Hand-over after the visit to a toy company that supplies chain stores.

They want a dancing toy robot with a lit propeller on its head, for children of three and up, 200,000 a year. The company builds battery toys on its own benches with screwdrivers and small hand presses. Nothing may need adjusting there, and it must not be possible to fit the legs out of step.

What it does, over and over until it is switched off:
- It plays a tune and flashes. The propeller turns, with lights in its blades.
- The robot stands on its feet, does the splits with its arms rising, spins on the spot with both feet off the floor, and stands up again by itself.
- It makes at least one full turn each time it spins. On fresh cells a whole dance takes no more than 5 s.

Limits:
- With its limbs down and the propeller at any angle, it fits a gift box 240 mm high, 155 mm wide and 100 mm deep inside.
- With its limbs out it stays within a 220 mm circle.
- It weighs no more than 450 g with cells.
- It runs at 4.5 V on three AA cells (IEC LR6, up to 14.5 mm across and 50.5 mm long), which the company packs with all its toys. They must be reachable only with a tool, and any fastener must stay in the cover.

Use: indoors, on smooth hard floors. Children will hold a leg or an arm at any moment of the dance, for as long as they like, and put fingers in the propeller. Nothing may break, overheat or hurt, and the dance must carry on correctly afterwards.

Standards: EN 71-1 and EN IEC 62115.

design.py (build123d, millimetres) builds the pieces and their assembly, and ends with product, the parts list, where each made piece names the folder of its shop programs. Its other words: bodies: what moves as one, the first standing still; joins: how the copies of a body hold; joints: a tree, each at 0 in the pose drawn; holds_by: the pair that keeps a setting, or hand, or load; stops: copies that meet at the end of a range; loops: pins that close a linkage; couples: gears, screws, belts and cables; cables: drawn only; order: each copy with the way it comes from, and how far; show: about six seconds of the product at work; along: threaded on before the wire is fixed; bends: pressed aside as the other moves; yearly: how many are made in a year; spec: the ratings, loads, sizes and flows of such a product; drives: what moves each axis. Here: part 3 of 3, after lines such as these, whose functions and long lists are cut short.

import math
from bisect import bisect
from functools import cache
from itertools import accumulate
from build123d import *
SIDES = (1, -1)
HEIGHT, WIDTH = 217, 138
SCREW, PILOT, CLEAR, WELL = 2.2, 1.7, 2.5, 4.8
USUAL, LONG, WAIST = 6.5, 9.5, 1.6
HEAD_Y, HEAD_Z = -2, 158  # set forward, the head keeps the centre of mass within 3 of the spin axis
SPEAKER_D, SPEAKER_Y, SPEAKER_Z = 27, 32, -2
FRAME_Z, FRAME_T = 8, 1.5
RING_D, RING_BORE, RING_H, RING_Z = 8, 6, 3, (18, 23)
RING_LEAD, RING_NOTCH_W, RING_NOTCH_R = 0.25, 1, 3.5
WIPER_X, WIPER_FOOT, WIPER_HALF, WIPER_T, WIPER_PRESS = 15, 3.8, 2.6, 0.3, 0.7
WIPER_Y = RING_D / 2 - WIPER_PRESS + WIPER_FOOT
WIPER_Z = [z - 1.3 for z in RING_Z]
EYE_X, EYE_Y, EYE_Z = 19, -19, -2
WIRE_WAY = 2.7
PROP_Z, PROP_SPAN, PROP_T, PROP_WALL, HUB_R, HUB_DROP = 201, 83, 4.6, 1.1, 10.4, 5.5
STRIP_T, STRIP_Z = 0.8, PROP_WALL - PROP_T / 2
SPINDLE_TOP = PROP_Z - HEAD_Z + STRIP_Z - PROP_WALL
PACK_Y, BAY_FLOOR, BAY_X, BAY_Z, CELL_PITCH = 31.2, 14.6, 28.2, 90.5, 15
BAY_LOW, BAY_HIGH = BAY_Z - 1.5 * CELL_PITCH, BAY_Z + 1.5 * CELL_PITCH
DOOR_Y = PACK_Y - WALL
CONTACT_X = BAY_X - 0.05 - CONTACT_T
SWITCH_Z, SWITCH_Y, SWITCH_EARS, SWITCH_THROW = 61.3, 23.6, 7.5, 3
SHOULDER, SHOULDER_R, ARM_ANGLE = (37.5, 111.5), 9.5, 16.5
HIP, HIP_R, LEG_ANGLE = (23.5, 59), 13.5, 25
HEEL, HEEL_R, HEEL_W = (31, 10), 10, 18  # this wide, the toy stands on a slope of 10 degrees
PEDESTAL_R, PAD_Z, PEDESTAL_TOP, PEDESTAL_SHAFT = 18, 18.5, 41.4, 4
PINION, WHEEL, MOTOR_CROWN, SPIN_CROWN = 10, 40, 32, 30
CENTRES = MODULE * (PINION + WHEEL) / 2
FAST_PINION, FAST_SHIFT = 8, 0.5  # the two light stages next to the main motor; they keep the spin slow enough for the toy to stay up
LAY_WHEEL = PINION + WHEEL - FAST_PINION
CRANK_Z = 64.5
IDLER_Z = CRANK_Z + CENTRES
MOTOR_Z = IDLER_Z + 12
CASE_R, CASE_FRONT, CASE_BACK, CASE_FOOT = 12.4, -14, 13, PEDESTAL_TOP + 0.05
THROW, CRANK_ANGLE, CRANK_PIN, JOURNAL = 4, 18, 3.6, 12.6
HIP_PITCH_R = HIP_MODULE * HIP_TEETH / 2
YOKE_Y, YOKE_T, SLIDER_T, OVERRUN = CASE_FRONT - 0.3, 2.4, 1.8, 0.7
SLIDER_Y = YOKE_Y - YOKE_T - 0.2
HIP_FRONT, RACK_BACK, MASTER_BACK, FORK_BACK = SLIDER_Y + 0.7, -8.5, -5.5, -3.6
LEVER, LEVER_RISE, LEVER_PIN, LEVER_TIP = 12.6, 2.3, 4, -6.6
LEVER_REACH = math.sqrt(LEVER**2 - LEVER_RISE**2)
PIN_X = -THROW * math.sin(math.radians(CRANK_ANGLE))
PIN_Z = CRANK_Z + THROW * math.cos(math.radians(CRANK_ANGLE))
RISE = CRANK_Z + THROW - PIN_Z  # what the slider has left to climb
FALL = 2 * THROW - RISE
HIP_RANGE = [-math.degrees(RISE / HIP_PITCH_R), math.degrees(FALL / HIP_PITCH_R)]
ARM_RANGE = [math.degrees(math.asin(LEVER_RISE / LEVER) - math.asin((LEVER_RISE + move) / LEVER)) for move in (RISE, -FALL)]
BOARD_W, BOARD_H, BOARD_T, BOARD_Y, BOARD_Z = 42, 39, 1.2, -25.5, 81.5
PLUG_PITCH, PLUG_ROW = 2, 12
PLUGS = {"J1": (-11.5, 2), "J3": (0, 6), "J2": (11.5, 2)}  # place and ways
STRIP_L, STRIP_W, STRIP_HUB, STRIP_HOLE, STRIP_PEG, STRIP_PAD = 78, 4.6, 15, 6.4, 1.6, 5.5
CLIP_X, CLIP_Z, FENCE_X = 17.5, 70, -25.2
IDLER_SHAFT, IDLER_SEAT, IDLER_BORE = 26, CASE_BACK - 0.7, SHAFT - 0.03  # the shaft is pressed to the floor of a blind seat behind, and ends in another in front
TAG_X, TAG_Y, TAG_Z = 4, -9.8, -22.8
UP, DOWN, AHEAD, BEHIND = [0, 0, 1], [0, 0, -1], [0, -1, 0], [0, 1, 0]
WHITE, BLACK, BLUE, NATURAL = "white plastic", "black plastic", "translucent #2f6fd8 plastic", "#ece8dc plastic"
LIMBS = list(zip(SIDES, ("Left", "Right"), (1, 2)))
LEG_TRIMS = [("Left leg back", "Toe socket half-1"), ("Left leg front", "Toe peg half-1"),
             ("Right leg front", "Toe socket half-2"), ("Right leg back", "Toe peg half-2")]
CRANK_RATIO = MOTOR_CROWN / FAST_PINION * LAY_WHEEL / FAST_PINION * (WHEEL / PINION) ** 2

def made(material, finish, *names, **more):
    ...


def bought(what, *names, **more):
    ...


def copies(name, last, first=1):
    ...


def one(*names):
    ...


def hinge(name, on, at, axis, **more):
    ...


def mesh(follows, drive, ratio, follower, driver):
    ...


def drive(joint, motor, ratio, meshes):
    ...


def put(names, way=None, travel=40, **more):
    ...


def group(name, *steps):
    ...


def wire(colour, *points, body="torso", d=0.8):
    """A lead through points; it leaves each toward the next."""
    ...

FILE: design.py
def at_plug(name, way):
    """Where a lead leaves its plug (ways counted from -x), and the first point above that."""
    x, ways = PLUGS[name]
    x, y, z = x + (way - (ways + 1) / 2) * PLUG_PITCH, BOARD_Y - BOARD_T - 2.4, BOARD_Z + PLUG_ROW + 8.2
    return [(x, y, z), (x, y + 0.8, z + 2.5)]


def through_clip(s):
    return [(s * 13, 15, 63), (s * (CLIP_X - 0.7), 12.4, 65), *((s * CLIP_X, 12, CLIP_Z + rise) for rise in (-2, 2))]


def up_neck(way):
    start = at_plug("J3", way)
    x = start[0][0]
    return [*start, (x, -26, 109), (x, -22, 112.8), (x, -16, 113.6), (x, -11.4, 116.3), (x, -10, 122)]


def in_head(*points):
    return [(x, y + HEAD_Y, z + HEAD_Z) for x, y, z in points]


def prop_motor_tag(s):
    return (s * TAG_X, -CENTRES - TAG_Y, FRAME_Z + TAG_Z)


def eye_leg(s, leg):
    return (s * EYE_X + leg * 1.2, EYE_Y + 5, EYE_Z)


def limb_steps(s, side, k):
    near, far = (AHEAD, BEHIND) if s > 0 else (BEHIND, AHEAD)
    return [
        group(f"hand {k}", put(f"Hand socket half-{k}"), put(f"Hand peg half-{k}", near, 15)),
        group(f"arm {k}", put(f"{side} arm back-1"), put(f"@hand {k}", AHEAD, 20), put(f"{side} arm front-1", AHEAD, 20),
              put(copies("Arm screw", 2 * k, 2 * k - 1), BEHIND, 20)),
        group(f"roller {k}", put(f"Heel axle-{k}"), put(f"Heel wheel-{2 * k - 1}", AHEAD, 20), put(f"Heel wheel-{2 * k}", BEHIND, 20)),
        group(f"leg {k}", put(f"{side} leg back-1"), put(f"@roller {k}", AHEAD, 35), put(f"{side} leg front-1", AHEAD, 25),
              put(copies("Leg screw", 3 * k, 3 * k - 2), BEHIND, 25), put(f"Knee band-{2 * k - 1}", far, 20), put(f"Knee band-{2 * k}", near, 20),
              put(f"Toe socket half-{k}", far, 25), put(f"Toe peg half-{k}", near, 25)),
    ]


product = {
    "name": "Dancing toy robot with propeller",
    "yearly": 200000,
    "pieces": {
        **made("ABS", WHITE, "Head front", "Head back", "Torso front", "Torso back", "Battery door", "Pedestal",
               *(f"{side} {limb} {half}" for side in ("Left", "Right") for limb in ("arm", "leg") for half in ("front", "back"))),
        **made("ABS", BLACK, "Crown", "Ear", "Shoulder cap", "Knee band", "Toe peg half", "Toe socket half", "Gearbox front", "Gearbox back", "Rotor frame"),
        **made("PC", BLUE, "Visor", "Chest window", "Hand peg half", "Hand socket half", "Propeller top", "Propeller base"),
        **made("acetal (POM)", NATURAL, "Motor pinion", "Pinion", "Lay gear", "Crank", "Spindle", "Ring spacer", "Spindle sleeve"),
        **made("PA6", NATURAL, "Motor crown", "Spin crown", "Idler gear", "Yoke"),
        **made("acetal (POM)", BLACK, "Slider", "Heel wheel"),
        **made("rubber NR", "black rubber", "Pedestal pad"),
        **made("cold-heading steel C10C", "nickel", "Pedestal shaft", "Lay shaft", "Heel axle"),
        **made("steel DC01", "nickel", "Bridge contact", "End contact"),
        **made("spring steel", "nickel", "Cell spring"),
        **made("spring steel", "steel", "Overload spring"),
        **made("phosphor bronze", "bronze", "Wiper", flexible=True),
        **made("brass C260", "brass", "Slip ring"),
        **made("FR4", "black", "Sound board"),
        **made("FR4", "white", "Lamp strip"),
        **bought(f"TAPPING {SCREW}x{USUAL}", *(f"{use} screw" for use in ("Gearbox", "Board", "Torso", "Shoulder", "Switch", "Arm", "Leg", "Head", "Frame", "Wiper", "Propeller"))),
        **bought(f"captive thread-forming screw {SCREW} x {USUAL}", "Door screw", finish="zinc steel", material="steel",
                 threads=[{"male": True, "d": SCREW, "pitch": -0.8, "from": [0, 0, -2], "to": [0, 0, -USUAL]}]),
        **bought(f"TAPPING {SCREW}x{LONG}", "Mounting screw"),
        **bought("washer-head thread-forming screw 2.2 x 5", "Slider screw", finish="zinc steel", material="steel",
                 threads=[{"male": True, "d": SCREW, "pitch": -0.8, "from": [0, 0, 0], "to": [0, 0, -5]}]),
        **bought(f"ISO2338 2x{IDLER_SHAFT}", "Idler shaft"),
        **bought("130 brushed DC motor 4.5 V 1 W, 12 ohm winding, 6500 rpm free, knurled shaft, dance", "Main motor", finish="zinc steel", material="steel", grams=12),
        **bought("130 brushed DC motor 4.5 V 1 W, 12 ohm winding, 6500 rpm free, knurled shaft, dance", "Main rotor", finish="steel", material="steel", grams=5.5),
        **bought("130 brushed DC motor 4.5 V 1 W, 12 ohm winding, 6500 rpm free, knurled shaft, propeller", "Propeller motor", finish="zinc steel", material="steel", grams=12),
        **bought("130 brushed DC motor 4.5 V 1 W, 12 ohm winding, 6500 rpm free, knurled shaft, propeller", "Propeller rotor", finish="steel", material="steel", grams=5.5),
        **bought("CELL AA", "Cell"),
        **bought("LED 3", "Eye lamp"),
        **bought("speaker 27 mm 8 ohm 0.5 W", "Speaker", finish=BLACK, material="ABS", grams=5),
        **bought("panel slide switch, 15 mm hole pitch, 6 V 2 A", "Switch", finish="zinc steel", material="steel", grams=0.8),
        **bought("panel slide switch, 15 mm hole pitch, 6 V 2 A", "Switch knob", finish="red plastic", material="PA6", grams=0.1),
        **bought("JST S2B-PH-K socket, 2 A", "Supply socket", "Motor socket", finish=NATURAL, material="PA6", grams=0.2),
        **bought("JST S6B-PH-K socket, 2 A", "Head socket", finish=NATURAL, material="PA6", grams=0.5),
        **bought("JST PHR-2 plug, 2 A", "Supply plug", "Motor plug", finish=NATURAL, material="PA6", grams=0.2),
        **bought("JST PHR-6 plug, 2 A", "Head plug", finish=NATURAL, material="PA6", grams=0.5),
    },
    "bodies": {
        "pedestal": one("Pedestal", "Pedestal pad", "Pedestal shaft", "Spin crown"),
        "torso": one("Torso back", "Torso front", "Chest window", "Battery door", "Door screw", "Switch", "Gearbox back", "Gearbox front",
                     "Main motor", "Idler shaft", "Sound board", "Supply socket", "Motor socket", "Head socket", "Supply plug", "Motor plug",
                     "Head plug", "Head back", "Head front", "Visor", "Speaker", "Crown", "Rotor frame", "Propeller motor")
        + [copy for count, names in (
            (2, ("Gearbox screw", "Board screw", "Shoulder cap", "Shoulder screw", "Switch screw", "End contact", "Bridge contact", "Ear",
                 "Frame screw", "Eye lamp", "Wiper", "Wiper screw")),
            (3, ("Cell spring", "Cell")), (4, ("Mounting screw", "Slider screw", "Torso screw", "Head screw")))
           for name in names for copy in copies(name, count)],
        "motor": one("Main rotor", "Motor pinion"),
        "motor crown": one("Motor crown"),
        "lay shaft": one("Lay shaft", "Lay gear") + ["Pinion-1"],
        "idler": one("Idler gear"),
        "crank": one("Crank"),
        "slider": one("Slider", "Yoke", "Overload spring"),
        **{f"{side.lower()} arm": one(f"{side} arm front", f"{side} arm back") + [f"Hand peg half-{k}", f"Hand socket half-{k}"]
           + copies("Arm screw", 2 * k, 2 * k - 1) for s, side, k in LIMBS},
        **{f"{side.lower()} leg": one(f"{side} leg front", f"{side} leg back") + [f"Toe peg half-{k}", f"Toe socket half-{k}"]
           + copies("Leg screw", 3 * k, 3 * k - 2) + copies("Knee band", 2 * k, 2 * k - 1) for s, side, k in LIMBS},
        **{f"{side.lower()} roller": [f"Heel axle-{k}"] + copies("Heel wheel", 2 * k, 2 * k - 1) for s, side, k in LIMBS},
        "propeller motor": ["Propeller rotor-1", "Pinion-2"],
        "propeller": one("Spindle", "Ring spacer", "Spindle sleeve", "Propeller base", "Propeller top", "Lamp strip", "Propeller screw") + copies("Slip ring", 2),
        "switch": one("Switch knob"),
    },
    "joins": [
        *([*one(a, b), "press"] for a, b in (("Pedestal", "Pedestal shaft"), ("Spin crown", "Pedestal shaft"), ("Motor pinion", "Main rotor"),
                                             ("Lay gear", "Lay shaft"), ("Idler shaft", "Gearbox back"),
                                             ("Propeller motor", "Rotor frame"))),  # the head's rib then backs that motor
        ["Pinion-1", "Lay shaft-1", "press"], ["Pinion-2", "Propeller rotor-1", "press"],
        *([copy, "Spindle-1", "press"] for copy in copies("Slip ring", 2)),  # spacer and sleeve stop them, and their leads key them
        *([f"Heel wheel-{k}", f"Heel axle-{(k + 1) // 2}", "press"] for k in (1, 2, 3, 4)),
        *([*one(a, b), "glue"] for a, b in (("Visor", "Head front"), ("Chest window", "Torso front"), ("Speaker", "Head back"), ("Pedestal pad", "Pedestal"))),
        *([copy, "Rotor frame-1", "glue"] for copy in copies("Eye lamp", 2)),
        *([f"Hand peg half-{k}", f"Hand socket half-{k}", "glue"] for k in (1, 2)),
        *([trim, f"{shell}-1", "glue"] for k, (shell, toe) in enumerate(LEG_TRIMS, 1) for trim in (f"Knee band-{k}", toe)),
        ["Propeller top-1", "Propeller base-1", "weld"],  # ultrasonic; the rim's melting ridge is left off
        *([f"Cell spring-{k}", contact, "solder"] for k, contact in enumerate(("Bridge contact-2", "Bridge contact-1", "End contact-2"), 1)),
        *([f"{use} socket-1", "Sound board-1", "solder"] for use in ("Supply", "Motor", "Head")),
        *([f"{use} plug-1", f"{use} socket-1", "press"] for use in ("Supply", "Motor", "Head")),
    ],
    "joints": [
        {"name": "spin", "type": "hinge", "on": "pedestal", "moves": "torso", "at": [0, 0, PEDESTAL_TOP], "axis": UP},
        hinge("crank", "torso", (0, CASE_FRONT, CRANK_Z), BEHIND),
        hinge("idler", "torso", (0, -10, IDLER_Z), BEHIND),
        hinge("lay shaft", "torso", (0, 0, CRANK_Z), BEHIND),
        hinge("motor crown", "torso", (0, 5, IDLER_Z), BEHIND),
        hinge("motor", "torso", (0, 0, MOTOR_Z), UP),
        {"name": "slider", "type": "slide", "on": "torso", "moves": "slider", "at": [0, SLIDER_Y, BAY_Z], "axis": DOWN, "range": [-RISE, FALL]},
        *(joint for s, side, k in LIMBS for joint in (
            {**hinge(f"{side.lower()} hip", "torso", (s * HIP[0], 0, HIP[1]), [0, -s, 0], range=HIP_RANGE), "moves": f"{side.lower()} leg"},
            {**hinge(f"{side.lower()} shoulder", "torso", (s * SHOULDER[0], 0, SHOULDER[1]), [0, -s, 0], range=ARM_RANGE), "moves": f"{side.lower()} arm"},
            hinge(f"{side.lower()} roller", f"{side.lower()} leg", (s * HEEL[0], 0, HEEL[1]), BEHIND))),
        hinge("propeller", "torso", (0, HEAD_Y, PROP_Z), UP),
        hinge("propeller motor", "torso", (0, HEAD_Y - CENTRES, HEAD_Z + FRAME_Z), UP),
        {"name": "switch", "type": "slide", "on": "torso", "moves": "switch", "at": [0, SWITCH_Y, SWITCH_Z], "axis": [-1, 0, 0],
         "range": [0, SWITCH_THROW], "holds_by": one("Switch", "Switch knob")},
    ],
    "stops": [{"joint": "switch", "at": end, "between": one("Switch knob", "Switch")} for end in (0, SWITCH_THROW)],
    "loops": [
        {"between": ["slider", "crank"], "type": "slot", "at": [PIN_X, YOKE_Y - YOKE_T / 2, PIN_Z], "axis": BEHIND, "along": [1, 0, 0]},
        *({"between": ["slider", f"{side.lower()} arm"], "type": "slot", "axis": BEHIND, "along": [1, 0, 0],
           "at": [s * (SHOULDER[0] - LEVER_REACH), (FORK_BACK + LEVER_TIP) / 2, SHOULDER[1] + LEVER_RISE]} for s, side, k in LIMBS),
    ],
    "couples": [
        mesh("idler", "crank", -WHEEL / PINION, "Idler gear-1", "Crank-1"),
        mesh("lay shaft", "idler", -WHEEL / PINION, "Pinion-1", "Idler gear-1"),
        mesh("motor crown", "lay shaft", -LAY_WHEEL / FAST_PINION, "Motor crown-1", "Lay gear-1"),
        mesh("motor", "motor crown", -MOTOR_CROWN / FAST_PINION, "Motor pinion-1", "Motor crown-1"),
        mesh("spin", "lay shaft", -PINION / SPIN_CROWN, "Spin crown-1", "Lay gear-1"),
        *(mesh(f"{side.lower()} hip", "slider", math.degrees(1 / HIP_PITCH_R), f"{side} leg front-1", "Slider-1") for s, side, k in LIMBS),
        mesh("propeller motor", "propeller", -WHEEL / PINION, "Pinion-2", "Spindle-1"),
    ],
    "bends": [[f"Wiper-{k}", f"Slip ring-{k}"] for k in (1, 2)],
    "drives": [
        drive("crank", "Main", CRANK_RATIO, 4),  # jacking the toy up takes 0.11 N m, a turn with a limb held 0.17, and the spin 0.01
        drive("propeller", "Propeller", WHEEL / PINION, 1),
    ],

    # One rail: 4.5 V from three AA cells, 0.6 A running and 0.9 A with both motors stalled, through the slide switch (the only stop) to J1,
    # where the resettable fuse F1 guards against a short, and Q4 against cells put in the wrong way round.
    # Q1 drives the main motor through J2. Through J3 and the neck, Q2 drives the propeller's motor and, by the wipers and slip rings,
    # the lamp strip. Each motor runs on 0.2 A or less and has a resettable fuse of its own (F2, F3) that trips at 0.5 A, against
    # a short; its 12 ohm winding limits its stall to 0.34 A, which it should bear. Heat in a long hold is to be tested.
    # U1 drives the speaker through a bridge of four transistors, and flashes the eye lamps. There are no brakes, encoders or sensors.
    "cables": [
        wire("red", (CONTACT_X + 0.2, BAY_FLOOR - 3.4, BAY_Z - CELL_PITCH), (22, 11.6, 75.8), *through_clip(1)[::-1], (7, 15.2, 61.8),
             (3, SWITCH_Y - 7.1, SWITCH_Z)),
        wire("red", (0, SWITCH_Y - 7.1, SWITCH_Z), (-6, 15, 61.8), *through_clip(-1), (-21.5, 10.5, 75.3), (-26.3, 7.5, 77), (-27.4, 3, 81), (-27.5, -10, 83), (-27, -18, 88),
             (-24, -22, 97), (-21, -23.5, 103.5), (-16, -26.3, 106.3), *at_plug("J1", 1)[::-1]),
        wire("black", (-CONTACT_X - 0.2, BAY_FLOOR - 3.4, BAY_Z + CELL_PITCH), (-28.7, 9, 100), (-29.2, 4, 89), (-29.2, -9, 86), (-28.6, -16.5, 90),
             (-25.5, -20.6, 98), (-21, -21.8, 104.5), (-14, -24.3, 106.3), *at_plug("J1", 2)[::-1]),
        wire("red", *at_plug("J2", 1), (10, -25.5, 108.5), (9, -21, 111), (6.5, -16, 111.6), (TAG_X, TAG_Y, MOTOR_Z - TAG_Z)),
        wire("black", *at_plug("J2", 2), (12, -25, 107.5), (10.5, -21, 109.2), (6, -17.5, 109.6), (-2, -14.5, 110.3), (-TAG_X, TAG_Y, MOTOR_Z - TAG_Z)),
        *(wire(colour, *up_neck(way), *in_head((s * 4, 2, -26), (s * 7, 16, -14), (s * 9.5, SPEAKER_Y - 2.6, SPEAKER_Z - 2)))
          for colour, way, s in (("yellow", 2, -1), ("yellow", 5, 1))),
        *(wire(colour, *up_neck(way), *in_head((s * 2, 1, -26), (s * 3.5, 3, -19), prop_motor_tag(s)))
          for colour, way, s in (("red", 3, -1), ("black", 4, 1))),
        *(wire(colour, *up_neck(way), *in_head((s * 8, -3.5, -27), (s * 15, -6, -14), (s * 17.5, -9, -4.5), eye_leg(s, -s)))
          for colour, way, s in (("white", 1, -1), ("blue", 6, 1))),
        *(wire(colour, *in_head(eye_leg(s, -s), (s * 17, -7, EYE_Z + s), (s * 10, 0.5, EYE_Z + s), (-s * 11, 0.5, EYE_Z + s), (-s * 19.5, -7, EYE_Z + s), eye_leg(-s, -s)))
          for colour, s in (("white", -1), ("blue", 1))),
        wire("red", *in_head(prop_motor_tag(-1), (-6, 4, -12), (-14, 13, 2), (-19, 15, 10), (-21.5, 11, WIPER_Z[0]), (-WIPER_X - WIPER_HALF, WIPER_Y + 2, WIPER_Z[0] + 0.3))),
        wire("black", *in_head(prop_motor_tag(1), (10, 2, -12), (22, -3, -2), (26, -6, 9), (23, -8.5, 19), (WIPER_X + WIPER_HALF, -WIPER_Y - 2, WIPER_Z[1] + 0.3))),
        *(wire(colour, *in_head((0, s * (RING_NOTCH_R - 0.3), z + 0.5), (0, s * WIRE_WAY, z + 3.5), (0, s * WIRE_WAY, SPINDLE_TOP), (0, s * (WIRE_WAY + 0.1), SPINDLE_TOP + 2.2),
                                (0, s * 3.9, SPINDLE_TOP + 3.5), (0, s * STRIP_PAD, SPINDLE_TOP + PROP_WALL + STRIP_T)), body="propeller", d=0.5)
          for colour, s, z in (("red", 1, RING_Z[0]), ("black", -1, RING_Z[1]))),
    ],
    "order": [
        group("pedestal", put("Pedestal-1"), put("Pedestal shaft-1", DOWN, 50), put("Pedestal pad-1", DOWN, 10), put("Spin crown-1", UP, 15)),
        group("main motor", put(one("Main motor", "Main rotor")), put("Motor pinion-1", DOWN, 15)),
        group("lay shaft", put("Lay shaft-1"), put("Lay gear-1", BEHIND, 20), put("Pinion-1", AHEAD, 20)),
        group("gearbox", put("Gearbox back-1"), put("Idler shaft-1", AHEAD, 40), put("@lay shaft", AHEAD, 40), put("Motor crown-1", AHEAD, 40),
              put("@pedestal", AHEAD, 40), put("@main motor", AHEAD, 40), put("Idler gear-1", AHEAD, 30), put("Crank-1", AHEAD, 30),
              put("Gearbox front-1", AHEAD, 30), put(copies("Gearbox screw", 2), AHEAD, 30)),
        group("slider", put("Slider-1"), put("Overload spring-1", BEHIND, 20), put("Yoke-1", BEHIND, 20)),
        *(step for limb in LIMBS for step in limb_steps(*limb)),
        group("spindle", put("Spindle-1"), *(put(ring, UP, 30) for ring in ("Slip ring-1", "Ring spacer-1", "Slip ring-2"))),
        group("propeller motor", put(one("Propeller motor", "Propeller rotor")), put("Pinion-2", UP, 15)),
        group("propeller drive", put("Rotor frame-1"), put("@propeller motor", DOWN, 35), put("@spindle", UP, 25),
              *(put(f"Wiper-{k}", [-s, 0, 0], 30) for s, k in zip(SIDES, (1, 2))), put(copies("Wiper screw", 2), UP, 30), put(copies("Eye lamp", 2), DOWN, 15), put("Spindle sleeve-1", UP, 20),
              put("Crown-1", UP, 40), put(copies("Frame screw", 2), DOWN, 30),
              put("Propeller base-1", UP, 15), put("Propeller screw-1", UP, 15), put("Lamp strip-1", UP, 15), put("Propeller top-1", UP, 15)),
        group("face", put("Head front-1"), put("Visor-1", BEHIND, 45)),
        group("head", put("Head back-1"), put("Speaker-1", AHEAD, 45), put("@propeller drive", AHEAD, 50), put(copies("Ear", 2), AHEAD, 30),
              put("@face", AHEAD, 50), put(copies("Head screw", 4), BEHIND, 50)),
        group("chest", put("Torso front-1"), put("Chest window-1", BEHIND, 45)),
        group("board", put("Sound board-1"), put(one("Supply socket", "Motor socket", "Head socket"), AHEAD, 10)),
        *(group(contact, put(contact), put(f"Cell spring-{k}", [way, 0, 0], 10))
          for k, (contact, way) in enumerate((("Bridge contact-2", 1), ("Bridge contact-1", -1), ("End contact-2", 1)), 1)),
        put("Torso back-1"),
        put(one("Switch", "Switch knob"), AHEAD, 50), put(copies("Switch screw", 2), AHEAD, 50),
        *(put(contact, BEHIND, 30) for contact in ("End contact-1", "@End contact-2", "@Bridge contact-1", "@Bridge contact-2")),
        put("@gearbox", AHEAD, 50), put(copies("Mounting screw", 4), AHEAD, 40),
        *(put(f"@{limb} {k}", AHEAD, 45) for limb in ("leg", "arm") for k in (1, 2)),
        put("@slider", AHEAD, 40), put(copies("Slider screw", 4), AHEAD, 40),
        put("@board", AHEAD, 20), put(copies("Board screw", 2), AHEAD, 20),
        put(one("Supply plug", "Motor plug", "Head plug"), UP, 15),
        put("@head", AHEAD, 60),
        put(copies("Shoulder cap", 2), AHEAD, 30), put(copies("Shoulder screw", 2), BEHIND, 40),
        put("@chest", AHEAD, 50), put(copies("Torso screw", 4), BEHIND, 50),
        put(copies("Cell", 3), BEHIND, 25),
        put("Battery door-1", turn={"at": [0, DOOR_Y, BAY_HIGH], "axis": [1, 0, 0], "angle": 6}, path=[[0, 0, -2.2], [0, 20, 0]]),
        put("Door screw-1", BEHIND, 15),
    ],
    "show": [
        {"light": True, "seconds": 0.4},
        {"move": {"crank": 360, "propeller": 3600}, "seconds": 6, "steady": True},
    ],
    "spec": {"size": [WIDTH, None, HEIGHT], "grams": 300, "volts": 4.5,
             "work": [{"drive": "crank", "by": "motor", "out": "slider", "travel": 2 * THROW, "newtons": 16, "rated": 136}],
             "loads": [{"joint": "slider", "newtons": 38}]},  # the overload spring squeezed by a whole stroke
}
